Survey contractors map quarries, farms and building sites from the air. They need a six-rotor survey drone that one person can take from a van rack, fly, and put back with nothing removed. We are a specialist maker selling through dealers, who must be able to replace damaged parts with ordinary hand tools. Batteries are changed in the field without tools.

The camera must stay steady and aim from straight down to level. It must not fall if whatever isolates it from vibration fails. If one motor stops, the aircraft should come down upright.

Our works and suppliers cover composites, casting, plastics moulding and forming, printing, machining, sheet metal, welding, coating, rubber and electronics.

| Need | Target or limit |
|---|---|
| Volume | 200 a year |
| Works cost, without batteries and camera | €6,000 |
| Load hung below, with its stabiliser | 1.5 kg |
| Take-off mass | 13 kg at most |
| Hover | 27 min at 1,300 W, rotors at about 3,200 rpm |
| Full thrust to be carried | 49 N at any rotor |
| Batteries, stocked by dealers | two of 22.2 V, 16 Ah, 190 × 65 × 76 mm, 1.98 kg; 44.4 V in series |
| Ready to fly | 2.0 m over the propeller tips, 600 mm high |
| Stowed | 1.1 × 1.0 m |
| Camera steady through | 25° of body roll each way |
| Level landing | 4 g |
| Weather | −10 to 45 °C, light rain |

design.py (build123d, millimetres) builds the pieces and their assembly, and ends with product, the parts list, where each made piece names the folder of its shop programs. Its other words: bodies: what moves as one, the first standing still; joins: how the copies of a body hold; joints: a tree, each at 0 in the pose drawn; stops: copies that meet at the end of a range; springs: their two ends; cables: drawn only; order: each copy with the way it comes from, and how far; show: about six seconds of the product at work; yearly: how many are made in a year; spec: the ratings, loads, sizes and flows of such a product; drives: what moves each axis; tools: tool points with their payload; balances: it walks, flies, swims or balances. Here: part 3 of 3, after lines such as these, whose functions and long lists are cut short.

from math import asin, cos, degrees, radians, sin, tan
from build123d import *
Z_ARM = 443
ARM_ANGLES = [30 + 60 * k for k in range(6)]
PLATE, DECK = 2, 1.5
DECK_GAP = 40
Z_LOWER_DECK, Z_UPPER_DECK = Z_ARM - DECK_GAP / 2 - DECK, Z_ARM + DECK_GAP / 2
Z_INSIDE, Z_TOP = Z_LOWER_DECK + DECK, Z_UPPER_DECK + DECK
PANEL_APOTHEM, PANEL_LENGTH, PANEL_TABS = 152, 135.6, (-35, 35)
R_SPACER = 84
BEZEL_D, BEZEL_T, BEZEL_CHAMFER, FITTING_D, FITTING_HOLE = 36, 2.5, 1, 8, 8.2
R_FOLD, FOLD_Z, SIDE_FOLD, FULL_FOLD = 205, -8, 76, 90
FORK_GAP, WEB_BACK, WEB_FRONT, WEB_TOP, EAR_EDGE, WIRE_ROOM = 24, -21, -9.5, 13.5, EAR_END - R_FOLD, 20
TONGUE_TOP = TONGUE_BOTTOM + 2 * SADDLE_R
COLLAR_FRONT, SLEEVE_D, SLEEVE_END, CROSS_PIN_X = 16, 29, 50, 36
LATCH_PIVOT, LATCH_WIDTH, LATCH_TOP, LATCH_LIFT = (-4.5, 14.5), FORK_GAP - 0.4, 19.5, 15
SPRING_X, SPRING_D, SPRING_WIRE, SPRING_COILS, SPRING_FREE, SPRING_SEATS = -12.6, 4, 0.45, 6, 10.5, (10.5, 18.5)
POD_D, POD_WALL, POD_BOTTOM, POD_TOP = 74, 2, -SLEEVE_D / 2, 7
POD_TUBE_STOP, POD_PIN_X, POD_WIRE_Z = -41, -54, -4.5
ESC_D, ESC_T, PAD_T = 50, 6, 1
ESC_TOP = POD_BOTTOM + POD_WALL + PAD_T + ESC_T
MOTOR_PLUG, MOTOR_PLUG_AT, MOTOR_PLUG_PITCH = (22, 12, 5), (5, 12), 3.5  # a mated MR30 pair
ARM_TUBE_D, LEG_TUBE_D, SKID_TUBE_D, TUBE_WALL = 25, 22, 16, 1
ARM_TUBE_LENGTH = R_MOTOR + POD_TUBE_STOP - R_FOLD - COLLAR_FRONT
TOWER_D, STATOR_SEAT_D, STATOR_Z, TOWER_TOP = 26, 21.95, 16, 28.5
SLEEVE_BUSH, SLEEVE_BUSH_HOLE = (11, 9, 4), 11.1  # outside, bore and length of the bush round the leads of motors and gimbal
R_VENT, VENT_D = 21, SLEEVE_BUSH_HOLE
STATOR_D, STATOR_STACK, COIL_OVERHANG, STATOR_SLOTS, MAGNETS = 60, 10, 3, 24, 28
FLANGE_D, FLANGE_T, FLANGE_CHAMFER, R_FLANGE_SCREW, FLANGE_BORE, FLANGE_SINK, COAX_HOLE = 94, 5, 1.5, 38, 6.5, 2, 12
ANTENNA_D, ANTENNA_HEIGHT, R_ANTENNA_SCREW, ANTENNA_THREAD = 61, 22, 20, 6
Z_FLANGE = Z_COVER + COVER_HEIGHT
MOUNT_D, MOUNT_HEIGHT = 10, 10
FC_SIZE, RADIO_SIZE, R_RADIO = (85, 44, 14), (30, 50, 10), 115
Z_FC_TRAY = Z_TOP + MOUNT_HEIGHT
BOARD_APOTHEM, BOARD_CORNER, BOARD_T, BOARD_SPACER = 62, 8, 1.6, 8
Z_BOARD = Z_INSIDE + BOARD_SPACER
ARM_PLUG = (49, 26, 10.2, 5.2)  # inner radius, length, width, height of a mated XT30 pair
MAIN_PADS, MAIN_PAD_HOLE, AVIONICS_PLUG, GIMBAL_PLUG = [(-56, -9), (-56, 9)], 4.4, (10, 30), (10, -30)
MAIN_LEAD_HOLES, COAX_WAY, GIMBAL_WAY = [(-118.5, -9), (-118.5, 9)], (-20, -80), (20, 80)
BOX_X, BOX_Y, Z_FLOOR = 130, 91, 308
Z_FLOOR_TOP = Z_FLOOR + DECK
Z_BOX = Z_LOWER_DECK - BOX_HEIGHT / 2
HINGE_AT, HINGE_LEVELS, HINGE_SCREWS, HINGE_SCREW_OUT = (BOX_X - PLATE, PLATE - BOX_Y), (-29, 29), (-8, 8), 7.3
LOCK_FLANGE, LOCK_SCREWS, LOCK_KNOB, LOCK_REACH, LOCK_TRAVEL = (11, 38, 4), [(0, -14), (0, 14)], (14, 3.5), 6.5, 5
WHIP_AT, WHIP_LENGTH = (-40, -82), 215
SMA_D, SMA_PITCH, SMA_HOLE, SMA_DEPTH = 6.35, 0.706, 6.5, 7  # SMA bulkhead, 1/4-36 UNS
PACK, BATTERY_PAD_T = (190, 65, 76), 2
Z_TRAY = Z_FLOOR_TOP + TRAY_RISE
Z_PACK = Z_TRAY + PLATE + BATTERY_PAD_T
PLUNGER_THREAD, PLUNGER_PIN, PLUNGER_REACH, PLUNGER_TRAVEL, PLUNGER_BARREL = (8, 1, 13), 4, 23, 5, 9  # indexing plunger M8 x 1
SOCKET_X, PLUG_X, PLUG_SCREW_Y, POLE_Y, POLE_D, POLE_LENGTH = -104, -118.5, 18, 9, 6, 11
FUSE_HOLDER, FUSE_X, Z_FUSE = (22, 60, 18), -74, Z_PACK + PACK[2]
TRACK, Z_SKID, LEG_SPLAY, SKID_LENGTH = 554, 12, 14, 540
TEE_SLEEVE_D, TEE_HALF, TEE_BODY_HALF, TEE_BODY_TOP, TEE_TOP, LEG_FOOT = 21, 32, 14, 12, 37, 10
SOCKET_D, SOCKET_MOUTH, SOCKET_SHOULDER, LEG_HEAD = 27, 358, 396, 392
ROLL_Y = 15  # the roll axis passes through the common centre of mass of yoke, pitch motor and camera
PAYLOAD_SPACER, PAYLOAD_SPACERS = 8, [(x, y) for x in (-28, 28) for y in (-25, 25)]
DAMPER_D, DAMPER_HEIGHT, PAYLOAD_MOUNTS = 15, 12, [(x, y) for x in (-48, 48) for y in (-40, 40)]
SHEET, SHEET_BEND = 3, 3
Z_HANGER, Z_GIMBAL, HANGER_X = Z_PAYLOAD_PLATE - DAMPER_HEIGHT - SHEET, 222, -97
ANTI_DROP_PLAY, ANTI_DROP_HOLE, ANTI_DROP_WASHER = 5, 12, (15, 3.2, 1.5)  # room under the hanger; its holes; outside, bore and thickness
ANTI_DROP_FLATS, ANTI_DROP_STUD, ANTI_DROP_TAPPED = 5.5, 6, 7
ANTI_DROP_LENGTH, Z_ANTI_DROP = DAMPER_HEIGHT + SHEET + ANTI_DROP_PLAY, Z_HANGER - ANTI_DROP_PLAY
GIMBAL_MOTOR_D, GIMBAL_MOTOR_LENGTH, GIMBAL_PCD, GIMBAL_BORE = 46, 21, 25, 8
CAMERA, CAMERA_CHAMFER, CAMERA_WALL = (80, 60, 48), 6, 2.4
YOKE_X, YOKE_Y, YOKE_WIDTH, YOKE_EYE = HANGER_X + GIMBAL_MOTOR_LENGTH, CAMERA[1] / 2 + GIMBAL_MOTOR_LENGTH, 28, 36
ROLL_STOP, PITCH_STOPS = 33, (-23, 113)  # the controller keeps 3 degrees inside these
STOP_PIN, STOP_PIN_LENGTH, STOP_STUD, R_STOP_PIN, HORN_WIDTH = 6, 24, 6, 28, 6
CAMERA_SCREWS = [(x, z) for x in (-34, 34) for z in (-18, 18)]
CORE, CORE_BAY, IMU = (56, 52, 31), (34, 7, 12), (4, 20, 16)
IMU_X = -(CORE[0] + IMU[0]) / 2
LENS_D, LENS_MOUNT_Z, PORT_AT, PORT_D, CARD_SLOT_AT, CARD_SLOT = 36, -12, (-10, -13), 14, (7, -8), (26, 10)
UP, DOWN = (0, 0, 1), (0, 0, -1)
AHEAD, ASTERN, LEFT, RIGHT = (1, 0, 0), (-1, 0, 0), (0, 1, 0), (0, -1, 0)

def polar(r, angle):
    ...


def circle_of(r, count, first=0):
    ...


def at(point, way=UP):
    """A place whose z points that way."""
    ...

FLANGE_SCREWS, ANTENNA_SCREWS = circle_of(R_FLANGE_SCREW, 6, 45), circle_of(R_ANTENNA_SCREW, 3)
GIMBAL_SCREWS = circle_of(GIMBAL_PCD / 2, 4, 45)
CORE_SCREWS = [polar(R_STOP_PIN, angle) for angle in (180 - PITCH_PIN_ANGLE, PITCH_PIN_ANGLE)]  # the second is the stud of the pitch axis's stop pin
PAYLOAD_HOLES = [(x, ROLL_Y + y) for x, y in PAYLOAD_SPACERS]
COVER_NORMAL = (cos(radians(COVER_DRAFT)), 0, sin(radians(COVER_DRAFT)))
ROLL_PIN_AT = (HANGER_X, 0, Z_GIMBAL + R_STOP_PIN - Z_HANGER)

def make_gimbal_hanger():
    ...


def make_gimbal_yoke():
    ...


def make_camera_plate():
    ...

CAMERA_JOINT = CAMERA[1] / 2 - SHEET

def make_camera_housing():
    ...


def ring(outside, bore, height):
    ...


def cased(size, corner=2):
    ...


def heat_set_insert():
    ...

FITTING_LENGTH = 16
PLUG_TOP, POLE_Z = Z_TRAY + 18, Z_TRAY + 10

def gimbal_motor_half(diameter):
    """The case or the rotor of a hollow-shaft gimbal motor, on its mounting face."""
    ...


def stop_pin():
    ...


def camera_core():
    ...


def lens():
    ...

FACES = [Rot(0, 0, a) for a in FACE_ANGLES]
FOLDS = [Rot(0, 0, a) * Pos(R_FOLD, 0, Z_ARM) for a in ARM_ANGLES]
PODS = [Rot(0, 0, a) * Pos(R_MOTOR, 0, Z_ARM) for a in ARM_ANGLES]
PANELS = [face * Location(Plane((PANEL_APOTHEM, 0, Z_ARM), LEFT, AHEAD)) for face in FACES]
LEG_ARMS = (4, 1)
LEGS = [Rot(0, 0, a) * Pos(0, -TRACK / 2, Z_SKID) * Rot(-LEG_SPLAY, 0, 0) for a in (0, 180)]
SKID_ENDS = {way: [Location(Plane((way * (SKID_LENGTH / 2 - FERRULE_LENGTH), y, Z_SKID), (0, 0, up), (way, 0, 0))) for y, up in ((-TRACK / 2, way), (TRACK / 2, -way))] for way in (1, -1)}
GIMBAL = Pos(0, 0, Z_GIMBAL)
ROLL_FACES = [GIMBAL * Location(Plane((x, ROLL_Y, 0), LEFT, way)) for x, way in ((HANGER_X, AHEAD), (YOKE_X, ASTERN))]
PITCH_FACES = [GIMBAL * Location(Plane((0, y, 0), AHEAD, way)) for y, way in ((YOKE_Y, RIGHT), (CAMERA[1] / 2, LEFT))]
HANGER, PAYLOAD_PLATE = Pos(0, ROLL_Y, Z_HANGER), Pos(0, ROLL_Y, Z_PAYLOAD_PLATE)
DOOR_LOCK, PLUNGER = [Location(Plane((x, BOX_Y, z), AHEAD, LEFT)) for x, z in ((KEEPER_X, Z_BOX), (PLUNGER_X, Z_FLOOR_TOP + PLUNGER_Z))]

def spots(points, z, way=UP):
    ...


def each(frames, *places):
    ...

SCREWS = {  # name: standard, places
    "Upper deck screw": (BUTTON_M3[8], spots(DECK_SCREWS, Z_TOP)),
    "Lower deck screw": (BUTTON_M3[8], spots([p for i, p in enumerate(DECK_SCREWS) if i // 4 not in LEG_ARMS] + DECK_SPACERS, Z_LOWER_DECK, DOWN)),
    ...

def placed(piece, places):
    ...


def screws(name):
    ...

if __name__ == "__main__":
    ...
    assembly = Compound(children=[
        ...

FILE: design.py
        *placed(ring(*ANTI_DROP_WASHER), spots(PAYLOAD_HOLES, Z_ANTI_DROP, DOWN)),  # Anti-drop washer
        HANGER * make_gimbal_hanger(),  # Gimbal hanger-1
        HANGER * Pos(0, 0, SHEET) * cased((36, 36, 7)),  # Gimbal controller-1
        *placed(stop_pin(), [HANGER * at(ROLL_PIN_AT, AHEAD), GIMBAL * at((CORE_SCREWS[1][0], CAMERA[1] / 2, CORE_SCREWS[1][1]), LEFT)]),  # Stop pin
        ROLL_FACES[0] * gimbal_motor_half(GIMBAL_MOTOR_D),  # Roll motor case-1
        ROLL_FACES[1] * gimbal_motor_half(GIMBAL_MOTOR_D - 1),  # Roll motor rotor-1
        GIMBAL * make_gimbal_yoke(),  # Gimbal yoke-1
        *placed(ring(*SLEEVE_BUSH), each([*ROLL_FACES, *PITCH_FACES], at((0, 0, 0), DOWN))),  # Gimbal bush
        PITCH_FACES[0] * gimbal_motor_half(GIMBAL_MOTOR_D),  # Pitch motor case-1
        PITCH_FACES[1] * gimbal_motor_half(GIMBAL_MOTOR_D - 1),  # Pitch motor rotor-1
        GIMBAL * Location(Plane((0, CAMERA[1] / 2, 0), AHEAD, RIGHT)) * make_camera_plate(),  # Camera plate-1
        GIMBAL * make_camera_housing(),  # Camera housing-1
        *placed(heat_set_insert(), [GIMBAL * at((x, CAMERA_JOINT, z), LEFT) for x, z in CAMERA_SCREWS]),  # Insert
        GIMBAL * camera_core(),  # Camera core-1
        GIMBAL * Pos(IMU_X, 0, -IMU[2] / 2) * cased(IMU, 0.5),  # Camera IMU-1
        GIMBAL * Pos(0, 0, LENS_MOUNT_Z) * lens(),  # Lens-1
        *screws("Upper deck screw"),  # Upper deck screw
        *screws("Lower deck screw"),  # Lower deck screw
        *screws("Bracket screw"),  # Bracket screw
        *screws("Lug screw"),  # Lug screw
        *screws("Cover screw"),  # Cover screw
        *screws("Flange screw"),  # Flange screw
        *screws("Antenna screw"),  # Antenna screw
        *screws("Board screw"),  # Board screw
        *screws("Controller mount screw"),  # Controller mount screw
        *screws("Post screw"),  # Post screw
        *screws("Wall screw"),  # Wall screw
        *screws("Hinge screw"),  # Hinge screw
        *screws("Door screw"),  # Door screw
        *screws("Keeper screw"),  # Keeper screw
        *screws("Lock screw"),  # Lock screw
        *screws("Floor screw"),  # Floor screw
        *screws("Tray screw"),  # Tray screw
        *screws("Payload screw"),  # Payload screw
        *screws("Anti-drop screw"),  # Anti-drop screw
        *screws("Payload mount screw"),  # Payload mount screw
        *screws("Hanger screw"),  # Hanger screw
        *screws("Yoke screw"),  # Yoke screw
        *screws("Pitch screw"),  # Pitch screw
        *screws("Camera screw"),  # Camera screw
        *screws("Motor screw"),  # Motor screw
        *screws("Propeller screw"),  # Propeller screw
        *screws("Leg bolt"),  # Leg bolt
        *screws("Pinch screw"),  # Pinch screw
        *screws("Ferrule screw"),  # Ferrule screw
    ])


# ---------------------------------------------------------------- the product

LAMINATE, AL6061, AL7075, AL5052 = "phenolic laminate", "aluminium 6061-T6", "aluminium 7075-T6", "aluminium 5052-H32"
CARBON = "#4c4c4a plastic"
GRAPHITE, GREY, SLATE, DARK, PALE, BRIGHT, GOLD = [f"{colour} anodised aluminium" for colour in ("#454543", "#9699a3", "#60626a", "#2a2d35", "#c8c8c2", "#b8b9c0", "#c4c184")]
MADE = {  # name: material, finish
    **{name: (AL7075, GRAPHITE) for name in ("Lower deck", "Upper deck", "Box floor")},
    **{name: (LAMINATE, CARBON) for name in ("Side panel", "Fitting panel", "Controller tray", "Hinge wall", "Lock wall", "Rear wall", "Door", "Payload plate")},
    **{name: (AL6061, GREY) for name in ("Root block", "Arm knuckle", "Motor pod", "Rotor bell", "Leg bracket", "Leg socket", "Skid tee")},
    **{name: (AL6061, DARK) for name in ("Cover lug", "Corner post", "Tie post", "Hinge leaf", "Door keeper", "Battery tray", "Skid ferrule")},
    **{name: (AL5052, PALE) for name in ("Gimbal hanger", "Gimbal yoke", "Camera plate")},
    **{name: ("acetal (POM)", "black plastic") for name in ("Tray guide", "Latch guide", "Pack stop")},
    "Arm latch": (AL7075, DARK), "Motor base": (AL7075, DARK), "Propeller washer": (AL6061, SLATE), "Fold bush": (LAMINATE, "#5a4632 plastic"),
    "Bezel": (AL6061, BRIGHT), "Antenna flange": (AL6061, GOLD),
    "Motor shaft": ("stainless steel 303", "stainless steel"), "Latch spring": ("stainless steel 304", "stainless steel"),
    "Cover": ("ASA", "#58585a plastic"), "Camera housing": ("ASA", "#cfcfc9 plastic"),
    "Cover gasket": ("foam", "black rubber"), "Battery pad": ("rubber EPDM", "black rubber"), "Power board": ("FR4", "green plastic"),
}


def tapped(d, pitch, start, end, male=False):
    return {"male": male, "d": d, "pitch": pitch, "from": list(start), "to": list(end)}


def m3_holes(points, depth):
    return [tapped(3, 0.5, (x, y, 0), (x, y, depth)) for x, y in points]


def unit(name, finish, material, grams, threads=()):
    return {"bought": name, "finish": finish, "material": material, "grams": grams, **({"threads": list(threads)} if threads else {})}


def spacer(length, material, finish, grams):
    return unit(f"{material} hex spacer M3 x {length}, female both ends", finish, material, grams, m3_holes([(0, 0)], length))


MOTOR = "frameless brushless outrunner motor 6010, 24 slots, 28 magnets, 135 rpm/V, 44.4 V 900 W"
LOCK = "captive flanged locking pin 5, sprung, with a quarter-turn rest"
INDEXING_PLUNGER = "indexing plunger M8 x 1 with locking patch, sprung, extended pin 4, travel 5"
FITTING_THREAD = [tapped(FITTING_D, 0.75, (0, 0, 0), (0, 0, -FITTING_LENGTH), True)]
PLUG_THREADS = m3_holes([(0, -PLUG_SCREW_Y), (0, PLUG_SCREW_Y)], 8)
STAINLESS = {"Fitting nut": "ISO4035 M8x0.75", "Flange nut": "ISO10511 M3", "Leg nut": "ISO7040 M5", "Flange washer": "ISO7089 M3", "Leg washer": "ISO7089 M5",
             "Retaining ring": "DIN6799 5", "Fold clip": "DIN6799 5", "Block dowel": "ISO2338 3x10",
             "Latch pin": "ISO2338 4x32", "Knuckle pin": "ISO2338 4x32", "Pod pin": "ISO2338 4x28", "Door pin": "ISO2338 2x24"}
WITH_LOCK_NUT, GRADES = ("Flange screw", "Leg bolt"), {"Leg bolt": "A4-80", "Bracket screw": "12.9 zinc flake"}
BOUGHT = {
    # screws are of blackened stainless steel unless graded otherwise; those without a lock nut have a polyamide patch on the thread, DIN 267-28
    **{name: {"bought": f"{standard} {GRADES.get(name, 'A2')}" + ("" if name in WITH_LOCK_NUT else " with locking patch"), "finish": "blackened steel"} for name, (standard, _) in SCREWS.items()},
    **{name: {"bought": standard, "finish": "stainless steel"} for name, standard in STAINLESS.items()},

    "Fold pin": unit("hardened stainless headed pin 6 x 37, grooved for DIN 6799", "stainless steel", "stainless steel 420", 8.7),
    "Disc spring": {**unit("stainless disc spring DIN 2093, 15 x 8.2 x 0.8, 1.2 high", "stainless steel", "stainless spring steel 301", 0.8), "flexible": True},
    "Wave washer": {**unit("bearing preload wave washer 14.8 x 11 x 0.2, 1.1 high, 20 N at 0.8", "stainless steel", "stainless spring steel 301", 0.12), "flexible": True},
    **{name: unit(f"ground roll-wrapped carbon tube {d} x {d - 2 * TUBE_WALL}, cut to {length}", "#454543 plastic", "carbon fibre", grams)
       for name, d, length, grams in (("Arm tube", ARM_TUBE_D, ARM_TUBE_LENGTH, 40), ("Leg tube", LEG_TUBE_D, LEG_HEAD - LEG_FOOT, 39), ("Skid tube", SKID_TUBE_D, SKID_LENGTH, 39))},
    **{f"Propeller {hand}": unit(f"balanced carbon propeller 22 x 7.2 inch, {hand}", "#505050 plastic", "carbon fibre", 58) for hand in ("CCW", "CW")},
    "Insert": {"bought": "INSERT M3x4"},
    "Bearing outer ring": {"bought": "BEARING 696"}, "Bearing inner ring": {"bought": "BEARING 696"},
    "Shim": unit("shim washer 6 x 8.5 x 0.5", "stainless steel", "stainless steel", 0.1),
    "Wire liner": unit("silicone-coated glass braid sleeve 10 x 0.4 x 18", "black plastic", "silicone", 0.3),
    "Wire bush": unit("nylon cable bush 12 x 14 x 12", "black plastic", "PA6", 0.5),
    **{name: unit("nylon cable bush 9 x 11 x 4", "black plastic", "PA6", 0.15) for name in ("Vent bush", "Gimbal bush")},
    "Deck spacer": spacer(DECK_GAP, "aluminium", DARK, 2.2), "Payload spacer": spacer(PAYLOAD_SPACER, "aluminium", PALE, 0.8),
    "Board spacer": spacer(BOARD_SPACER, "aluminium", PALE, 0.5),
    # on these mounts the flight controller swings at 22 Hz and the gimbal at 19 Hz, well under the rotors' 53 Hz
    **{name: unit(kind, "grey rubber", "silicone", grams, [*m3_holes([(0, 0)], 4), tapped(3, 0.5, (0, 0, height), (0, 0, height - 4))]) for name, kind, height, grams in (
        ("Rubber mount", "silicone gel vibration mount 10 x 10, 0.4 N/mm, M3 female both ends", MOUNT_HEIGHT, 2),
        ("Gimbal damper", "hollow rubber ball vibration mount 15 x 12, 2.5 N/mm, M3 female both ends", DAMPER_HEIGHT, 2.5))},
    "Anti-drop pin": unit(f"stainless hex spacer M3 x {ANTI_DROP_LENGTH}, male-female, stud {ANTI_DROP_STUD} with locking patch", "stainless steel", "stainless steel", 4.1,
                          [tapped(3, 0.5, (0, 0, 0), (0, 0, ANTI_DROP_STUD), True), tapped(3, 0.5, (0, 0, -ANTI_DROP_LENGTH), (0, 0, ANTI_DROP_TAPPED - ANTI_DROP_LENGTH))]),
    "Anti-drop washer": unit("stainless fender washer 3.2 x 15 x 1.5", "stainless steel", "stainless steel", 2),
    "Grommet": unit("rubber grommet for a 10 mm hole in 1.5 mm sheet", "black rubber", "rubber EPDM", 0.4),
    "Door lock body": unit(LOCK, DARK, "aluminium", 4, m3_holes(LOCK_SCREWS, LOCK_FLANGE[2])), "Door lock pin": unit(LOCK, "blackened steel", "stainless steel", 5),
    "Tray plunger body": unit(INDEXING_PLUNGER, "blackened steel", "stainless steel", 8, [tapped(*PLUNGER_THREAD[:2], (0, 0, 0), (0, 0, -PLUNGER_THREAD[2]), True)]),
    "Tray plunger pin": unit(INDEXING_PLUNGER, "blackened steel", "stainless steel", 6),
    "Stop pin": unit("rubber-sleeved stop pin 6 x 24, stud M3 x 6 with locking patch", "black rubber", "stainless steel", 3, [tapped(3, 0.5, (0, 0, 0), (0, 0, -STOP_STUD), True)]),
    "Stator": unit(MOTOR, "copper", "copper", 125),
    "Magnet ring": unit(MOTOR, "steel", "steel", 45),
    "Speed controller": unit("sensorless brushless speed controller 12S 40 A, supply current limited to 19 A, round, on its heat spreader", "black plastic", "aluminium", 30),
    "Thermal pad": unit("self-adhesive thermal pad 46 x 1", "light blue rubber", "silicone", 4),
    "Arm plug": unit("XT30PW socket with its XT30U plug, 30 A", "yellow plastic", "PA6", 3),
    "Motor plug": unit("MR30 three-pole socket with its plug, 30 A", "yellow plastic", "PA6", 3),
    "Flight controller": unit("flight controller 5 V 2 W with gyroscopes, accelerometers, barometer and failsafe output processor", "#d9731a plastic", "ABS", 60),
    "RTK receiver": unit("RTK satellite receiver 5 V 1 W", "black plastic", "ABS", 25),
    "Telemetry radio": unit("telemetry radio 915 MHz 5 V 3 W", "black plastic", "ABS", 25),
    "Control receiver": unit("control receiver 2.4 GHz 5 V 0.5 W with two antenna leads", "black plastic", "ABS", 15),
    "Arming button": unit("sealed push button M8, 5 V, arming and motor stop", "#55565c plastic", "PA6", 3, FITTING_THREAD),
    "Status lamp": unit("sealed LED indicator M8, 5 V 0.2 W", "#55565c plastic", "PA6", 3, FITTING_THREAD),
    "Satellite antenna": unit("multi-band satellite antenna 61 x 22 with compass, 5 V", "white plastic", "ASA", 70, m3_holes(ANTENNA_SCREWS, ANTENNA_THREAD)),
    "Antenna jack": unit("SMA bulkhead jack", "brass", "brass", 4, [tapped(SMA_D, SMA_PITCH, (0, 0, 0), (0, 0, -10), True)]),
    "Jack nut": unit("SMA nut 1/4-36", "brass", "brass", 0.4, [tapped(SMA_D, SMA_PITCH, (0, 0, 0), (0, 0, 2))]),
    "Whip antenna": unit("whip antenna 915 MHz, SMA", "#4a4a4a plastic", "TPE", 14, [tapped(SMA_D, SMA_PITCH, (0, 0, 0), (0, 0, -SMA_DEPTH))]),
    "Battery": unit("lithium-polymer battery 6S 22.2 V 16 Ah, with protection board and thermistor", "#1d2460 plastic", "lithium-polymer", 1975),
    "Battery strap": unit("hook-and-loop battery strap 20 x 600 with buckle", "black fabric", "fabric", 11),
    "Carrying loop": unit("polyester webbing 20 x 135", "black fabric", "fabric", 3),
    "Main fuse": unit("MIDI fuse 125 A 58 V in its in-line holder", "black plastic", "PA6", 35),
    "Battery plug": unit("blind-mate plug 120 A with floating pins", "yellow plastic", "PA6", 30, PLUG_THREADS),
    "Battery socket": unit("blind-mate anti-spark socket 120 A, finger-proof", "yellow plastic", "PA6", 25, PLUG_THREADS),
    "Gimbal controller": unit("two-axis gimbal controller 12 V with motor drivers", "black plastic", "ABS", 15),
    **{f"{axis} motor {half}": unit(f"hollow-shaft brushless gimbal motor 46 x 21 with magnetic encoder, 12 V 8 W, {axis.lower()}", PALE, "aluminium", grams, m3_holes(GIMBAL_SCREWS, 5))
       for axis in ("Roll", "Pitch") for half, grams in (("case", 64), ("rotor", 43))},
    "Camera core": unit("mapping camera core 24 MP 12 V 6 W", "#3a3a3a paint", "aluminium", 190,
                        [tapped(30, 0.75, (0, 0, LENS_MOUNT_Z), (0, 0, LENS_MOUNT_Z + 5)), *[tapped(3, 0.5, (x, CAMERA_JOINT, z), (x, CAMERA_JOINT - 5, z)) for x, z in CORE_SCREWS]]),
    "Camera IMU": unit("gimbal IMU with gyroscopes and accelerometers, 5 V", "black plastic", "ABS", 2),
    "Lens": unit("mapping lens 25 mm, M30 x 0.75", "black paint", "aluminium", 45, [tapped(30, 0.75, (0, 0, 0), (0, 0, 4), True)]),
}
PIECES = {
    **{name: {"folder": name.lower().replace(" ", "_"), "material": material, "finish": finish} for name, (material, finish) in MADE.items()},
    "Black skid cap": {"folder": "skid_cap", "material": "rubber EPDM", "finish": "#303030 rubber"},
    "Red skid cap": {"folder": "skid_cap", "material": "rubber EPDM", "finish": "#94403c rubber"},
    **BOUGHT,
}


def some(name, first, last=None):
    return [f"{name}-{n}" for n in range(first, (last or first) + 1)]


def share(name, k, count):
    """The copies of a piece that belong to arm or leg k, counted from 1."""
    return some(name, (k - 1) * count + 1, k * count)


def every(name):
    return some(name, 1, len(SCREWS[name][1]))


def one(k, *names):
    return [f"{name}-{k}" for name in names]


def put(copies, way=None, travel=30, **more):
    return {"put": copies, **({"from": list(way), "travel": travel} if way else {}), **more}


def built_aside(name, steps, way, travel):
    return [{"group": name, "steps": steps}, put(["@" + name], way, travel)]


def point(frame, *xyz):
    return [round(v, 3) for v in (frame * Pos(*xyz)).position]


def heading(frame, *xyz):
    return [round(v, 5) for v in (frame * Pos(*xyz)).position - frame.position]


ARM_NUMBERS = range(1, 7)
DOOR_SWING, TRAY_TRAVEL = 101, 240


def propeller(k):
    return f"Propeller {'CCW' if k % 2 else 'CW'}-{(k + 1) // 2}"


def fold_end(k):
    """How far an arm folds, and the piece that stops it there."""
    return (SIDE_FOLD, f"Leg bracket-{LEG_ARMS.index(k - 1) + 1}") if k - 1 in LEG_ARMS else (FULL_FOLD, f"Root block-{k}")


BODIES = {
    "frame": ["Lower deck-1"],
    **{f"arm {k}": [*one(k, "Arm knuckle", "Wire liner", "Arm tube", "Knuckle pin", "Pod pin", "Motor pod", "Thermal pad", "Speed controller", "Motor plug", "Motor base", "Vent bush", "Wave washer", "Stator"),
                    *share("Fold bush", k, 2), *share("Disc spring", k, 2), *share("Wire bush", k, 2)[1:], *share("Bearing outer ring", k, 2), *share("Motor screw", k, 4)] for k in ARM_NUMBERS},
    **{f"rotor {k}": [*one(k, "Rotor bell", "Motor shaft", "Magnet ring", "Shim", "Retaining ring", "Propeller washer"), propeller(k),
                      *share("Bearing inner ring", k, 2), *share("Propeller screw", k, 2)] for k in ARM_NUMBERS},
    **{f"latch {k}": one(k, "Arm latch") for k in ARM_NUMBERS},
    "door": [*one(1, "Door", "Door keeper"), *some("Hinge leaf", 3, 4), *every("Door screw"), *every("Keeper screw")],
    "door lock": one(1, "Door lock pin"),
    "tray plunger": one(1, "Tray plunger pin"),
    "tray": [*one(1, "Battery tray", "Battery pad", "Battery socket", "Pack stop", "Carrying loop", "Main fuse"), *some("Battery", 1, 2), *some("Battery strap", 1, 2), *every("Tray screw")],
    "yoke": [*one(1, "Gimbal yoke", "Roll motor rotor", "Pitch motor case"), *some("Gimbal bush", 2, 3), *every("Yoke screw")],
    "camera": [*one(1, "Camera plate", "Pitch motor rotor", "Camera housing", "Camera core", "Camera IMU", "Lens"), "Gimbal bush-4", "Stop pin-2", *some("Insert", 1, 4), *every("Pitch screw"), *every("Camera screw")],
}


def arm_joins(k):
    pairs = [("Arm tube", "Arm knuckle", "glue"), ("Arm tube", "Motor pod", "glue"), ("Knuckle pin", "Arm knuckle", "press"), ("Pod pin", "Motor pod", "press"),
             ("Wire liner", "Arm knuckle", "glue"), ("Fold clip", "Fold pin", "snap"), ("Latch pin", "Root block", "press"), ("Thermal pad", "Motor pod", "glue"), ("Speed controller", "Thermal pad", "glue"),
             ("Vent bush", "Motor base", "glue"), ("Stator", "Motor base", "glue"), ("Magnet ring", "Rotor bell", "glue"), ("Motor shaft", "Rotor bell", "press"), ("Retaining ring", "Motor shaft", "snap")]
    # the thermal pad is self-adhesive on both faces
    twice = [("Block dowel", "Root block"), ("Fold bush", "Arm knuckle"), ("Bearing inner ring", "Motor shaft")]
    return [*[[*one(k, a, b), how] for a, b, how in pairs], *[[copy, f"{b}-{k}", "press"] for a, b in twice for copy in share(a, k, 2)],
            *[[copy, f"{b}-{k}", "glue"] for copy, b in zip(share("Wire bush", k, 2), ("Root block", "Motor pod"))],
            # only the sockets are soldered; their plugs, drawn as one with them, pull out
            [f"Arm plug-{k}", "Power board-1", "solder"], [*one(k, "Motor plug", "Speed controller"), "solder"]]


JOINS = [
    *[join for k in ARM_NUMBERS for join in arm_joins(k)],
    *[[*one(k, a, b), how] for k in (1, 2) for a, b, how in (("Leg tube", "Skid tee", "glue"), ("Leg tube", "Leg socket", "clamp"), ("Skid tube", "Skid tee", "clamp"),
                                                             ("Door pin", "Hinge leaf", "glue"), ("Black skid cap", "Skid ferrule", "press"), ("Skid ferrule", "Skid tube", "clamp"))],
    *[[f"Red skid cap-{k}", f"Skid ferrule-{k + 2}", "press"] for k in (1, 2)],
    *[[f"Skid ferrule-{k + 2}", f"Skid tube-{k}", "clamp"] for k in (1, 2)],
    *[[copy, "Box floor-1", "glue"] for copy in one(1, "Hinge wall", "Lock wall", "Rear wall")],
    # the panels are bedded in sealant, which fills their slots and their gaps to decks and root blocks
    *[[copy, deck, "glue"] for copy in (*some("Side panel", 1, 3), *some("Fitting panel", 1, 3)) for deck in one(1, "Lower deck", "Upper deck")],
    ["Camera IMU-1", "Camera core-1", "glue"], *[["Carrying loop-1", strap, "sew"] for strap in some("Battery strap", 1, 2)],
    ["Gimbal bush-1", "Gimbal hanger-1", "glue"], *[[copy, "Gimbal yoke-1", "glue"] for copy in some("Gimbal bush", 2, 3)], ["Gimbal bush-4", "Camera plate-1", "glue"],
    # screws hold the flange and the antenna; both are bedded in silicone sealant, which keeps rain out of their holes
    *[[copy, "Antenna flange-1", "glue"] for copy in one(1, "Cover", "Satellite antenna")],
    # the fuse holder sits on hook-and-loop tape, radios and controllers on foam tape, and gasket and pad are self-adhesive; all peel off
    *[["Main fuse-1", copy, "glue"] for copy in some("Battery", 1, 2)],
    *[[copy, "Lower deck-1", "glue"] for copy in one(1, "RTK receiver", "Telemetry radio", "Control receiver")],
    *[[*one(1, a, b), "glue"] for a, b in (("Flight controller", "Controller tray"), ("Cover gasket", "Upper deck"), ("Battery pad", "Battery tray"), ("Gimbal controller", "Gimbal hanger"))],
    # grommets are squeezed into their holes, the straps close by hook and loop, and the knurled inserts are melted in
    *[[copy, "Lower deck-1", "snap"] for copy in some("Grommet", 1, 4)], ["Grommet-5", "Box floor-1", "snap"],
    *[[strap, held, "tie"] for strap in some("Battery strap", 1, 2) for held in (*some("Battery", 1, 2), "Battery tray-1")],
    *[[copy, "Camera housing-1", "press"] for copy in some("Insert", 1, 4)],
]


def arm_joints(k):
    fold = FOLDS[k - 1]
    # to stow the aircraft on its legs, all blades are turned 10 degrees the same way and all arms are folded to 70 degrees, where their friction holds them
    # a front arm that is folded further has its blade turned to pass the skid
    first = {f"latch {k}": LATCH_LIFT, **({f"rotor {k}": 5} if k in (1, 6) else {})}
    return [
        {"name": f"latch {k}", "type": "hinge", "on": "frame", "moves": f"latch {k}", "at": point(fold, LATCH_PIVOT[0], 0, LATCH_PIVOT[1]), "axis": heading(fold, *RIGHT), "range": [0, LATCH_LIFT]},
        {"name": f"fold {k}", "type": "hinge", "on": "frame", "moves": f"arm {k}", "at": point(fold, 0, 0, FOLD_Z), "axis": heading(fold, *LEFT), "range": [0, fold_end(k)[0]],
         "after": first, "holds_by": one(k, "Arm latch", "Arm knuckle")},
        {"name": f"rotor {k}", "type": "hinge", "on": f"arm {k}", "moves": f"rotor {k}", "at": point(PODS[k - 1], 0, 0, STATOR_Z), "axis": list(UP if k % 2 else DOWN)}]


JOINTS = [
    *[joint for k in ARM_NUMBERS for joint in arm_joints(k)],
    {"name": "gimbal roll", "type": "hinge", "on": "frame", "moves": "yoke", "at": [YOKE_X, ROLL_Y, Z_GIMBAL], "axis": list(AHEAD), "range": [-ROLL_STOP, ROLL_STOP]},
    {"name": "gimbal pitch", "type": "hinge", "on": "yoke", "moves": "camera", "at": [0, CAMERA[1] / 2, Z_GIMBAL], "axis": list(RIGHT), "range": list(PITCH_STOPS)},
    {"name": "door lock", "type": "slide", "on": "frame", "moves": "door lock", "at": point(DOOR_LOCK, 0, 0, 0), "axis": list(LEFT), "range": [0, LOCK_TRAVEL],
     "holds_by": one(1, "Door lock pin", "Door lock body")},
    {"name": "door", "type": "hinge", "on": "frame", "moves": "door", "at": [*HINGE_AT, Z_BOX], "axis": list(DOWN), "range": [0, DOOR_SWING],
     "after": {"door lock": LOCK_TRAVEL}, "holds_by": one(1, "Door lock pin", "Door keeper")},
    {"name": "tray plunger", "type": "slide", "on": "frame", "moves": "tray plunger", "at": point(PLUNGER, 0, 0, 0), "axis": list(LEFT), "range": [0, PLUNGER_TRAVEL],
     "holds_by": one(1, "Tray plunger pin", "Tray plunger body")},
    {"name": "battery tray", "type": "slide", "on": "frame", "moves": "tray", "at": [0, 0, Z_TRAY], "axis": list(AHEAD), "range": [0, TRAY_TRAVEL],
     "after": {"door lock": LOCK_TRAVEL, "door": DOOR_SWING, "tray plunger": PLUNGER_TRAVEL}, "holds_by": one(1, "Tray plunger pin", "Battery tray"), "comes_out": True},
]
STOPS = [
    *[{"joint": f"latch {k}", "at": angle, "between": one(k, "Arm latch", "Root block")} for k in ARM_NUMBERS for angle in (0, LATCH_LIFT)],
    *[{"joint": f"fold {k}", "at": angle, "between": [f"Arm knuckle-{k}", stop]} for k in ARM_NUMBERS for angle, stop in ((0, f"Root block-{k}"), fold_end(k))],
    *[{"joint": "gimbal roll", "at": angle, "between": ["Gimbal yoke-1", "Stop pin-1"]} for angle in (-ROLL_STOP, ROLL_STOP)],
    *[{"joint": "gimbal pitch", "at": angle, "between": ["Stop pin-2", "Gimbal yoke-1"]} for angle in PITCH_STOPS],
    {"joint": "door", "at": 0, "between": ["Door-1", "Lock wall-1"]}, {"joint": "door", "at": DOOR_SWING, "between": ["Door-1", "Hinge wall-1"]},
    {"joint": "battery tray", "at": 0, "between": ["Battery socket-1", "Battery plug-1"]},
]


def cable(d, colour, *points):
    """A cable through (body, point) pairs; at each point it heads from the one before to the one after."""
    spots = [Vector(p) for _, p in points]
    legs = [(b - a).normalized() for a, b in zip(spots, spots[1:])]
    ways = [(a + b).normalized() for a, b in zip([legs[0], *legs], [*legs, legs[-1]])]
    return {"d": d, "finish": f"{colour} rubber", "through": [[body, [round(v, 2) for v in p], [round(v, 3) for v in w]] for (body, _), p, w in zip(points, spots, ways)]}


def twin(*points):
    """A red and a black lead side by side."""
    sides = [Vector(way).cross(Vector(UP)).normalized() * 0.8 for _, _, way in cable(1.5, "red", *points)["through"]]
    return [cable(1.5, colour, *[(body, Vector(p) + side * hand) for (body, p), side in zip(points, sides)]) for colour, hand in (("red", 1), ("black", -1))]


def on(body, *points, frame=Location()):
    return [(body, point(frame, *p)) for p in points]


def to_controller(x, side):
    """Up through the hatch into a port in the flight controller's side."""
    z = Z_FC_TRAY + PLATE + FC_SIZE[2] / 2
    return on("frame", (x, side * 43, Z_TOP), (x, side * 41, z - 9), (x, side * 31, z - 1), (x, side * FC_SIZE[1] / 2, z))


def service_loop(y, low, high):
    """Slack between the decks, which the arm draws on as it folds."""
    return [(-120 - y / 2, y + 3, low), (-104 - y / 2, y + 28, (low + high) / 2), (-84 + y / 2, y + 28, high), (-66 + y / 2, y + 2, high), (-50, y, high), (WEB_BACK, y, high),
            (WEB_FRONT, y, high)]


def phase_lead(k, n, colour):
    """From the motor's plug round a half turn of slack, which lets the motor be lifted and unplugged, and up through the vent."""
    (x, y), off, z = circle_of(1.5, 3, -90)[n], (1 - n) * MOTOR_PLUG_PITCH, ESC_TOP + MOTOR_PLUG[2] / 2
    start, r = MOTOR_PLUG_AT[0] - MOTOR_PLUG[0] / 2, MOTOR_PLUG_AT[1] - 1 + off
    turn = [(start + polar(r, a)[0], 1 + polar(r, a)[1], z) for a in (90, 135, 180, 225, 270)]
    return cable(2.4, colour, *on(f"arm {k}", *turn, (8, 1 - r, z), (R_VENT - 3 + x, y - 4 - off / 2, z + 2), (R_VENT + x, y, POD_TOP - 1), (R_VENT + x, y, STATOR_Z - COIL_OVERHANG), frame=PODS[k - 1]))


def arm_cables(k):
    arm, fold, pod = f"arm {k}", FOLDS[k - 1], PODS[k - 1]
    plug_end, plug_z = ARM_PLUG[0] + ARM_PLUG[1] - R_FOLD, Z_BOARD + BOARD_T + ARM_PLUG[3] / 2 - Z_ARM
    low, high = TONGUE_TOP + 2.2, TONGUE_TOP + 4.7
    power = [cable(3.4, colour, *on("frame", (plug_end, 1.3 * y, plug_z), *service_loop(y, plug_z + 1, low), frame=fold),
                   *on(arm, (0, y, low), (COLLAR_FRONT, y, low), (CROSS_PIN_X, y, 5), (150, y, 0), frame=fold),
                   *on(arm, (POD_PIN_X, y, -7), (POD_TUBE_STOP, y, -7), (-POD_D / 2 + 6, y, -7), (-ESC_D / 2, y, ESC_TOP - 3), frame=pod)) for y, colour in ((2, "black"), (-2, "red"))]
    x, side = round(polar(35, ARM_ANGLES[k - 1])[0]), 1 if k < 4 else -1
    signal = cable(2, "white", *to_controller(x, side)[::-1], *on("frame", (-140, 0, 9), *service_loop(0, 6.5, high), frame=fold),
                   *on(arm, (0, 0, high), (COLLAR_FRONT, 0, high), (CROSS_PIN_X, 0, 8.5), (150, 0, 5), frame=fold),
                   *on(arm, (POD_PIN_X, 0, -3.8), (POD_TUBE_STOP, 0, -3.8), (-30, 0, -3.8), (-23, 0, ESC_TOP), frame=pod))
    return [*power, signal, *[phase_lead(k, n, colour) for n, colour in enumerate(("yellow", "blue", "red"))]]


def to_yoke(y, z=0):
    """From the gimbal controller through the roll motor's hollow shaft, so far off its axis."""
    axis = Pos(0, ROLL_Y + y, Z_GIMBAL + z)
    drop = Z_GIMBAL_BOARD - Z_GIMBAL
    return [*on("frame", (-18, 0, drop), (-85, 0, drop), (-104, 0, drop - 6.5), (-113, 0, 18), (-110, 0, 4), (-100, 0, 0), frame=axis),
            *on("yoke", (YOKE_X + SHEET, 0, 0), (-63, 6, y), (-59, 19, 8 + y), frame=axis)]


def to_camera(x):
    """Round the yoke and through the pitch motor's hollow shaft, so far off its axis."""
    axis = Pos(x, 0, Z_GIMBAL)
    return [*on("yoke", (-51, 51, 20), (-28, 65, 10), (-6, 66, 0), (0, YOKE_Y + SHEET, 0), (0, YOKE_Y - 8, 0), frame=axis), *on("camera", (0, CAMERA[1] / 2, 0), frame=axis)]


Z_PADS, Z_RADIO, Z_GIMBAL_BOARD = Z_BOARD + BOARD_T, Z_INSIDE + RADIO_SIZE[2] / 2, Z_HANGER + SHEET + 3.5
COAX_LOOP = [(-20, 56, -23), (-46, 42, -15), (-56, 12, -9), (-50, -12, -8), (-25, -7, -8), (-7, -1, -6)]  # these two loops let the cover be lifted and unplugged
COMPASS_LOOP = [(56, -5, -17), (60, -22, -15), (46, -36, -11), (28, -30, -8), (17, -12, -8), (6, -2, -6)]
RADIO_IN, RADIO_SIDE = R_RADIO - RADIO_SIZE[0] / 2, RADIO_SIZE[1] / 2
# The decks screen the control receiver: its two antennas are taped under a facet of the cover, square to each other and clear of all metal
ANTENNA_LOOP = [(18, -70, -58), (12, -59, -44), (17, -56, -29), (27, -63, -21), (24, -76, -18), (10, -76, -16), (4, -63, -15), (-1, -48, -13), (-13, -41, -10)]  # slack to lift the cover
ANTENNA_WIRE, ANTENNA_LEAD_D = [(52, 2, -6), (62, 7, -8), (82, 29, -16.4)], 1.37


def receiver_antenna(side):
    """A coaxial lead up through the hatch; its bare end is a quarter wave long."""
    off = side * ANTENNA_LEAD_D
    return cable(ANTENNA_LEAD_D, "grey", *on("frame", (RADIO_IN, -14, Z_RADIO + off), (88, -15, Z_RADIO + 5 + off), frame=FACES[5]),
                 *on("frame", *[(x, y - off, Z_FLANGE + z + off) for x, y, z in ANTENNA_LOOP]),
                 *on("frame", *[(x, side * y, Z_FLANGE + z) for x, y, z in ANTENNA_WIRE], frame=FACES[4]))


# Rails and their loads
# 44.4 V, 34 A in hover and 116 A peak: two 6S packs in series through the 125 A fuse (10 AWG) > shrouded anti-spark socket on the tray > plug > 8 AWG pair > shunts on the power board.
#     Pulling the tray opens this plug, which is the hard isolation.
#     Each of six 30 A fuses on the board > XT30 plug > 14 AWG pair in the arm > speed controller, set to draw 19 A at most > MR30 plug > three phase leads > stator.
#     At full throttle the winding takes 19 A at 44.4 V and turns its propeller at 4,900 rpm. No brakes; position comes from back-EMF.
# 5 V, 3 A: 2 A fuse and converter on the power board > six-core lead, with the current and voltage signals > flight controller, which feeds, by one lead each,
#     the compass in the satellite antenna, RTK receiver (coax to that antenna), telemetry radio (coax to the whip), control receiver (two coax to its antennas), two lamps and the arming button.
#     A signal pair in each arm drives its speed controller; the arming button and the transmitter's kill switch cut all six, through the controller's failsafe processor.
# 12 V, 3 A: 2 A fuse and converter on the power board > gimbal controller > roll motor and encoder; on through the hollow shafts > pitch motor, encoder, camera and its IMU.
#     A serial and trigger lead joins flight controller and gimbal controller.
# A signal pair or a lead of several cores is drawn as one cable; the small plugs at its ends, and the wrap that bundles an arm's leads at the fold, are left out
CABLES = [
    *[c for k in ARM_NUMBERS for c in arm_cables(k)],
    *[cable(4.5, colour, *on("tray", (-PACK[0] / 2, side * 34, Z_PACK + 64), (-104, side * 28, Z_PACK + 54), (-106, side * 14, Z_PACK + 34), (SOCKET_X, side * POLE_Y, PLUG_TOP)))
      for side, colour in ((1, "red"), (-1, "black"))],
    *[cable(4.5, colour, *on("tray", *[(x, side * 45, Z_FUSE + z) for x, z in ((-PACK[0] / 2, -19), (-107, -15), (-111, -5), (-107, 5), (-98, 9), (FUSE_X - 15, 9))],
                             (FUSE_X - 4, side * 41, Z_FUSE + 9), (FUSE_X, side * FUSE_HOLDER[1] / 2, Z_FUSE + 9))) for side, colour in ((1, "black"), (-1, "red"))],
    *[cable(6, colour, *on("frame", (x, y, PLUG_TOP), (x, y, Z_LOWER_DECK - 10), (x, y, Z_INSIDE + 6), (x + 8, y, Z_INSIDE + 24), (x + 29, y, Z_INSIDE + 32), (pad - 9, y, Z_INSIDE + 25), (pad, y, Z_PADS)))
      for (x, y), (pad, _), colour in zip(MAIN_LEAD_HOLES, MAIN_PADS, ("black", "red"))],
    cable(3, "grey", *on("frame", (*AVIONICS_PLUG, Z_PADS), (10, 33, Z_PADS + 16)), *to_controller(10, 1)),
    *twin(*on("frame", (RADIO_IN, -14, Z_RADIO), (85, -14, Z_RADIO + 8), (62, -8, Z_ARM + 8), frame=FACES[1]), *to_controller(21, 1)),
    *twin(*on("frame", (RADIO_IN, -14, Z_RADIO), (85, -14, Z_RADIO + 8), (62, -2, Z_ARM + 8), frame=FACES[4]), *to_controller(-21, -1)),
    *twin(*on("frame", (RADIO_IN, 14, Z_RADIO), (85, 14, Z_RADIO + 8), (62, 2, Z_ARM + 8), frame=FACES[5]), *to_controller(21, -1)),
    *[lead for face, y, bend, x, side in ((0, -10, (30, -38, Z_ARM + 12), 10, -1), (2, -10, (-17, 56, Z_ARM + 13), -12, 1), (4, 10, (-17, -56, Z_ARM + 13), -11, -1))
      for lead in twin(*on("frame", (PANEL_APOTHEM + PLATE + BEZEL_T - FITTING_LENGTH, 0, Z_ARM), (120, y / 4, Z_ARM + 2), (R_SPACER, y, Z_ARM + 10), frame=FACES[face]),
                       *on("frame", bend), *to_controller(x, side))],
    cable(2.5, "black", *on("frame", (RADIO_IN, 14, Z_RADIO), (85, 14, Z_RADIO + 8), (62, 30, Z_ARM + 8), frame=FACES[1]),
          *on("frame", (-4, 54, Z_TOP), *[(x, y, Z_FLANGE + z) for x, y, z in COAX_LOOP], (-2, 0, Z_FLANGE + FLANGE_T))),
    cable(2.5, "grey", *on("frame", (FC_SIZE[0] / 2, 0, Z_FC_TRAY + PLATE + FC_SIZE[2] / 2), *[(x, y, Z_FLANGE + z) for x, y, z in COMPASS_LOOP], (2, 0, Z_FLANGE + FLANGE_T))),
    cable(2.5, "black", *on("frame", (RADIO_IN + 6, RADIO_SIDE, Z_RADIO), (RADIO_IN + 2, RADIO_SIDE + 8, Z_RADIO + 6), frame=FACES[4]),
          *on("frame", (COAX_WAY[0], COAX_WAY[1] - 3, Z_RADIO + 7), (*COAX_WAY, Z_INSIDE + 2), (*COAX_WAY, Z_LOWER_DECK - 12), (*WHIP_AT, Z_FLOOR + 40), (*WHIP_AT, Z_FLOOR_TOP + 10))),
    *[cable(3, colour, *start, *on("frame", (GIMBAL_WAY[0] + dx, 66, Z_ARM + 4), (GIMBAL_WAY[0] + dx, 78, Z_INSIDE + 14), (GIMBAL_WAY[0] + dx, GIMBAL_WAY[1], Z_INSIDE + 2), (GIMBAL_WAY[0] + dx, GIMBAL_WAY[1], Z_BOX),
                                   (GIMBAL_WAY[0] + dx, GIMBAL_WAY[1], Z_FLOOR - 3), (18 + dx, 75, Z_GIMBAL_BOARD + 5), (14 + dx, 60, Z_GIMBAL_BOARD + 1), (10 + dx, ROLL_Y + 18, Z_GIMBAL_BOARD)))
      for dx, colour, start in ((-1.6, "red", on("frame", (*GIMBAL_PLUG, Z_PADS), (12, -20, Z_ARM + 6), (16, 20, Z_ARM + 10))), (1.6, "grey", to_controller(26, 1)[::-1]))],
    cable(3, "grey", *on("frame", (-18, 6, Z_GIMBAL_BOARD), (-85, 6, Z_GIMBAL_BOARD), (-103, 8, Z_HANGER), (-104, 26, Z_GIMBAL + 36), (-98, 33, Z_GIMBAL + 16), (-93, 22.6, Z_GIMBAL + 4), frame=Pos(0, ROLL_Y))),
    cable(2.6, "grey", *to_yoke(-1.5, -0.8), *on("yoke", (-46, 44, Z_GIMBAL + 2), (-GIMBAL_MOTOR_D / 2, YOKE_Y - 4, Z_GIMBAL))),
    cable(2.6, "grey", *to_yoke(1.5, -0.8), *to_camera(1.2), *on("camera", (1.2, CAMERA_JOINT - CORE_BAY[1], Z_GIMBAL))),
    cable(1.6, "white", *to_yoke(0, 1.8), *to_camera(-1.4), *on("camera", *[(x, y, Z_GIMBAL) for x, y in ((-3, 25), (-9, 23), (-23, 23.5), (-29, 22), (-31, 17), (IMU_X, IMU[1] / 2))])),
    *[receiver_antenna(side) for side in (1, -1)],
]


def block_steps(k):
    steps = [put(one(k, "Root block")), put(share("Block dowel", k, 2), DOWN, 10), put(share("Wire bush", k, 2)[:1], heading(FOLDS[k - 1], *AHEAD), 35)]
    return built_aside(f"block {k}", steps, UP, 20)


def arm_steps(k):
    out, side = heading(FOLDS[k - 1], *AHEAD), heading(FOLDS[k - 1], *LEFT)
    inward, other = [-v for v in out], [-v for v in side]
    lower, upper = zip(share("Bearing outer ring", k, 2), share("Bearing inner ring", k, 2))
    # each bearing is pressed onto the shaft by its inner ring, and its outer ring slides into the base
    rotor = [put(one(k, "Rotor bell")), put(one(k, "Motor shaft"), UP, 45), put(one(k, "Magnet ring"), DOWN), put(list(upper), DOWN)]
    motor = [put(one(k, "Motor base")), put(one(k, "Vent bush"), DOWN, 10), put(one(k, "Stator", "Wave washer"), UP), *built_aside(f"rotor {k}", rotor, UP, 40),
             put(list(lower), DOWN, 10), put(one(k, "Shim"), DOWN, 10), put(one(k, "Retaining ring"), other, 12)]
    friction = [put([share(name, k, 2)[n]], way, 20) for n, way in enumerate((side, other)) for name in ("Disc spring", "Fold bush")]
    arm = [put(one(k, "Arm knuckle")), *friction, put(one(k, "Wire liner"), inward, 25), put(one(k, "Arm tube"), out, 45),
           *built_aside(f"pod {k}", [put(one(k, "Motor pod")), put(share("Wire bush", k, 2)[1:], inward, 40)], out, 35), put(one(k, "Knuckle pin", "Pod pin"), side, 40),
           put(one(k, "Thermal pad"), UP), *built_aside(f"controller {k}", [put(one(k, "Speed controller")), put(one(k, "Motor plug"), UP, 10)], UP, 30),
           *built_aside(f"motor {k}", motor, UP, 20), put(share("Motor screw", k, 4), DOWN)]
    return [*built_aside(f"arm {k}", arm, out, 30), put(one(k, "Fold pin"), side, 45), put(one(k, "Fold clip"), UP, 12),
            put(one(k, "Latch spring"), UP, 20), put(one(k, "Arm latch"), UP, 20), put(one(k, "Latch pin"), side, 40)]


def leg_steps(k):
    leg = LEGS[k - 1]
    up, outer, fore = heading(leg, *UP), heading(leg, *RIGHT), heading(leg, *AHEAD)
    steps = [put(one(k, "Skid tee")), put(one(k, "Skid tube"), AHEAD, 320), put(share("Pinch screw", k, 4)[:2], outer, 15),
             put(one(k, "Skid ferrule"), AHEAD, 45), put(one(k + 2, "Skid ferrule"), ASTERN, 45),
             put([*one(k, "Ferrule screw"), *one(k + 2, "Ferrule screw")], heading(SKID_ENDS[1][k - 1], *LEFT)),
             put(one(k, "Black skid cap"), AHEAD), put(one(k, "Red skid cap"), ASTERN),
             put(one(k, "Leg tube"), up, 35), put(one(k, "Leg socket"), up, 40), put(share("Pinch screw", k, 4)[2:], outer, 15)]
    aft = [-v for v in fore]
    return [*built_aside(f"leg {k}", steps, [-v for v in up], 25), put(share("Leg washer", k, 2), fore, 10), put(share("Leg bolt", k, 2), fore, 35),
            put(share("Leg washer", k + 2, 2), aft, 12), put(share("Leg nut", k, 2), aft, 12)]


def panel_steps(k):
    out = heading(PANELS[2 * k - 2], *UP)
    steps = [put(one(k, "Fitting panel")), put(one(k, "Bezel"), out, 10), put(["Arming button-1" if k == 1 else f"Status lamp-{k - 1}"], out, 20), put(one(k, "Fitting nut"), [-v for v in out], 15)]
    return built_aside(f"panel {k}", steps, UP, 50)


CAMERA_STEPS = [
    put(one(1, "Camera plate")), put(["Gimbal bush-4"], RIGHT, 10), put(one(1, "Pitch motor case", "Pitch motor rotor"), LEFT), put(every("Pitch screw"), RIGHT, 10),
    put(one(1, "Camera core"), RIGHT), put(["Camera screw-1"], LEFT, 10), put(one(1, "Camera IMU"), ASTERN, 10),
    *built_aside("housing", [put(one(1, "Camera housing")), put(some("Insert", 1, 4), LEFT, 10)], RIGHT, 65), put(some("Camera screw", 2, 5), LEFT, 10), put(one(1, "Lens"), DOWN, 25)]
GIMBAL_STEPS = [
    put(one(1, "Gimbal hanger")), put(["Gimbal bush-1"], ASTERN, 10), put(one(1, "Gimbal controller"), UP), put(some("Gimbal damper", 1, 4), UP), put(some("Hanger screw", 1, 4), DOWN, 10),
    put(one(1, "Roll motor case", "Roll motor rotor"), AHEAD), put(some("Hanger screw", 5, 8), ASTERN, 10), put(["Stop pin-1"], AHEAD, 10), put(one(1, "Gimbal yoke"), AHEAD), put(some("Yoke screw", 1, 4), AHEAD, 10),
    put(["Gimbal bush-2"], AHEAD, 10), put(["Gimbal bush-3"], LEFT, 10),
    *built_aside("payload plate", [put(one(1, "Payload plate")), put(some("Payload spacer", 1, 4), UP), put(some("Anti-drop pin", 1, 4), DOWN, 10)], UP, 25), put(every("Payload mount screw"), UP, 10),
    put(some("Anti-drop washer", 1, 4), DOWN, 10), put(every("Anti-drop screw"), DOWN, 10),
    *built_aside("camera", CAMERA_STEPS, DOWN, 60), put([*some("Yoke screw", 5, 8), "Stop pin-2"], LEFT, 10)]
BOX_STEPS = [
    put(one(1, "Box floor")), put([*some("Tray guide", 1, 3), *one(1, "Latch guide", "Battery plug"), *some("Corner post", 1, 2), *some("Tie post", 1, 2)], UP), put([*every("Floor screw"), *some("Post screw", 1, 4)], DOWN, 10),
    put(["Grommet-5"], UP, 10), put(one(1, "Antenna jack"), UP, 15), put(one(1, "Jack nut"), DOWN, 15), *built_aside("gimbal", GIMBAL_STEPS, DOWN, 20), put(every("Payload screw"), UP, 10),
    *built_aside("lock wall", [put(one(1, "Lock wall")), put(one(1, "Door lock body", "Door lock pin"), LEFT, 10), put(every("Lock screw"), RIGHT, 10)], UP, 120),
    put(one(1, "Hinge wall"), UP, 120), put(one(1, "Rear wall"), UP, 120), put(some("Wall screw", 1, 4), RIGHT, 10), put(some("Wall screw", 5, 8), LEFT, 10), put(some("Wall screw", 9, 12), ASTERN, 10)]
TRAY_STEPS = [
    put(one(1, "Battery tray")), put(one(1, "Battery socket", "Pack stop"), UP), put(every("Tray screw"), DOWN, 10), put(one(1, "Battery pad"), UP), put(some("Battery", 1, 2), UP),
    put(some("Battery strap", 1, 2), in_place="threaded"), put(one(1, "Carrying loop", "Main fuse"), UP)]
DOOR_STEPS = [
    put(one(1, "Door")), put(one(1, "Door keeper"), ASTERN),
    *[step for k in (1, 2) for step in built_aside(f"hinge {k}", [put(one(k, "Hinge leaf")), put(one(k, "Door pin"), UP), put(one(k + 2, "Hinge leaf"), UP)], ASTERN, 20)],
    put([*every("Door screw"), *every("Keeper screw")], AHEAD, 10)]
COVER_STEPS = [
    put(one(1, "Antenna flange")), put(one(1, "Satellite antenna"), UP), put(every("Antenna screw"), DOWN, 10), put(one(1, "Cover"), DOWN),
    put(every("Flange screw"), UP, 20), put(some("Flange washer", 1, 6), DOWN, 10), put(some("Flange nut", 1, 6), DOWN, 10)]

# an arm is wired and tested on the bench; its plug passes the root block's bush and is plugged in before the upper deck goes on. The order lists only the pieces
ORDER = [
    put(one(1, "Lower deck")), *[step for k in ARM_NUMBERS for step in block_steps(k)], put([*some("Deck spacer", 1, 6), *some("Board spacer", 1, 4), *some("Grommet", 1, 4)], UP),
    put([*every("Lower deck screw"), *some("Board screw", 1, 4), *some("Leg bracket", 1, 2)], DOWN), put(every("Bracket screw"), DOWN),
    *built_aside("power board", [put(one(1, "Power board")), put(some("Arm plug", 1, 6), UP, 10)], UP, 40),
    put([*some("Board screw", 5, 8), *one(1, "RTK receiver", "Telemetry radio", "Control receiver")], UP),
    *built_aside("battery box", BOX_STEPS, DOWN, 40), put(some("Post screw", 5, 8), UP), *[step for k in ARM_NUMBERS for step in arm_steps(k)],
    put(some("Side panel", 1, 3), UP, 50), *[step for k in (1, 2, 3) for step in panel_steps(k)],
    *built_aside("upper deck", [put(one(1, "Upper deck")), put(some("Rubber mount", 1, 4), UP), put(some("Controller mount screw", 1, 4), DOWN, 10)], UP, 20),
    put([*every("Upper deck screw"), *some("Cover lug", 1, 6)], UP), put([*every("Lug screw"), "Cover gasket-1"], UP),
    *leg_steps(1), *leg_steps(2),
    put(one(1, "Controller tray"), UP), put([*some("Controller mount screw", 5, 8), "Flight controller-1"], UP),
    *built_aside("cover", COVER_STEPS, UP, 40), *[put(one(k, "Cover screw"), heading(FACES[k - 1], *COVER_NORMAL), 10) for k in ARM_NUMBERS],
    *built_aside("battery tray", TRAY_STEPS, AHEAD, 260), put(one(1, "Tray plunger body", "Tray plunger pin"), LEFT, 30),
    {"group": "door", "steps": DOOR_STEPS}, put(["@door"], AHEAD, 30, aside={"Door lock pin-1": [0, LOCK_TRAVEL, 0]}), put(every("Hinge screw"), RIGHT, 10),
    put(one(1, "Whip antenna"), DOWN, 15), put([propeller(k) for k in ARM_NUMBERS], UP), put(some("Propeller washer", 1, 6), UP), put(every("Propeller screw"), UP, 20),
]


def flying(turns, roll, pitch, seconds):
    return {"move": {**{f"rotor {k}": 360 * turns for k in ARM_NUMBERS}, "gimbal roll": roll, "gimbal pitch": pitch}, "seconds": seconds, "steady": True}


product = {
    "name": "Six-rotor aerial survey drone (hexacopter)",
    "yearly": 200,
    "pieces": PIECES,
    "bodies": BODIES,
    "joins": JOINS,
    "joints": JOINTS,
    "stops": STOPS,
    "springs": [{"copy": f"Latch spring-{k}", "from": ["frame", point(FOLDS[k - 1], SPRING_X, 0, SPRING_SEATS[0])], "to": [f"latch {k}", point(FOLDS[k - 1], SPRING_X, 0, SPRING_SEATS[1])]} for k in ARM_NUMBERS],
    "drives": [*[{"joint": f"rotor {k}", "by": one(k, "Stator", "Magnet ring"), "rated": 0.9, "peak": 1.4, "speed": 30000} for k in ARM_NUMBERS],
               *[{"joint": f"gimbal {axis.lower()}", "by": one(1, f"{axis} motor case", f"{axis} motor rotor"), "rated": 0.2, "peak": 0.4, "speed": 90} for axis in ("Roll", "Pitch")]],
    "tools": [{"on": "Camera core-1", "at": [0, ROLL_Y, Z_GIMBAL], "payload_kg": 1.5}],
    "balances": True,
    "cables": CABLES,
    "order": ORDER,
    "show": [flying(1, 0, 0, 1), flying(4, 0, 90, 1.5), flying(7, 25, 45, 1.2), flying(10, -25, 0, 1.3), flying(12, 0, 0, 1)],
    "spec": {"grams": 12000, "volts": 44.4, "watts": 1300, "run_hours": 0.45, "use": "outdoor", "celsius": [-10, 45], "rpm": 3200,
             "loads": [{"on": "Motor base-1", "newtons": 49, "way": list(UP), "at": point(PODS[0], 0, 0, POD_TOP)}]},
}
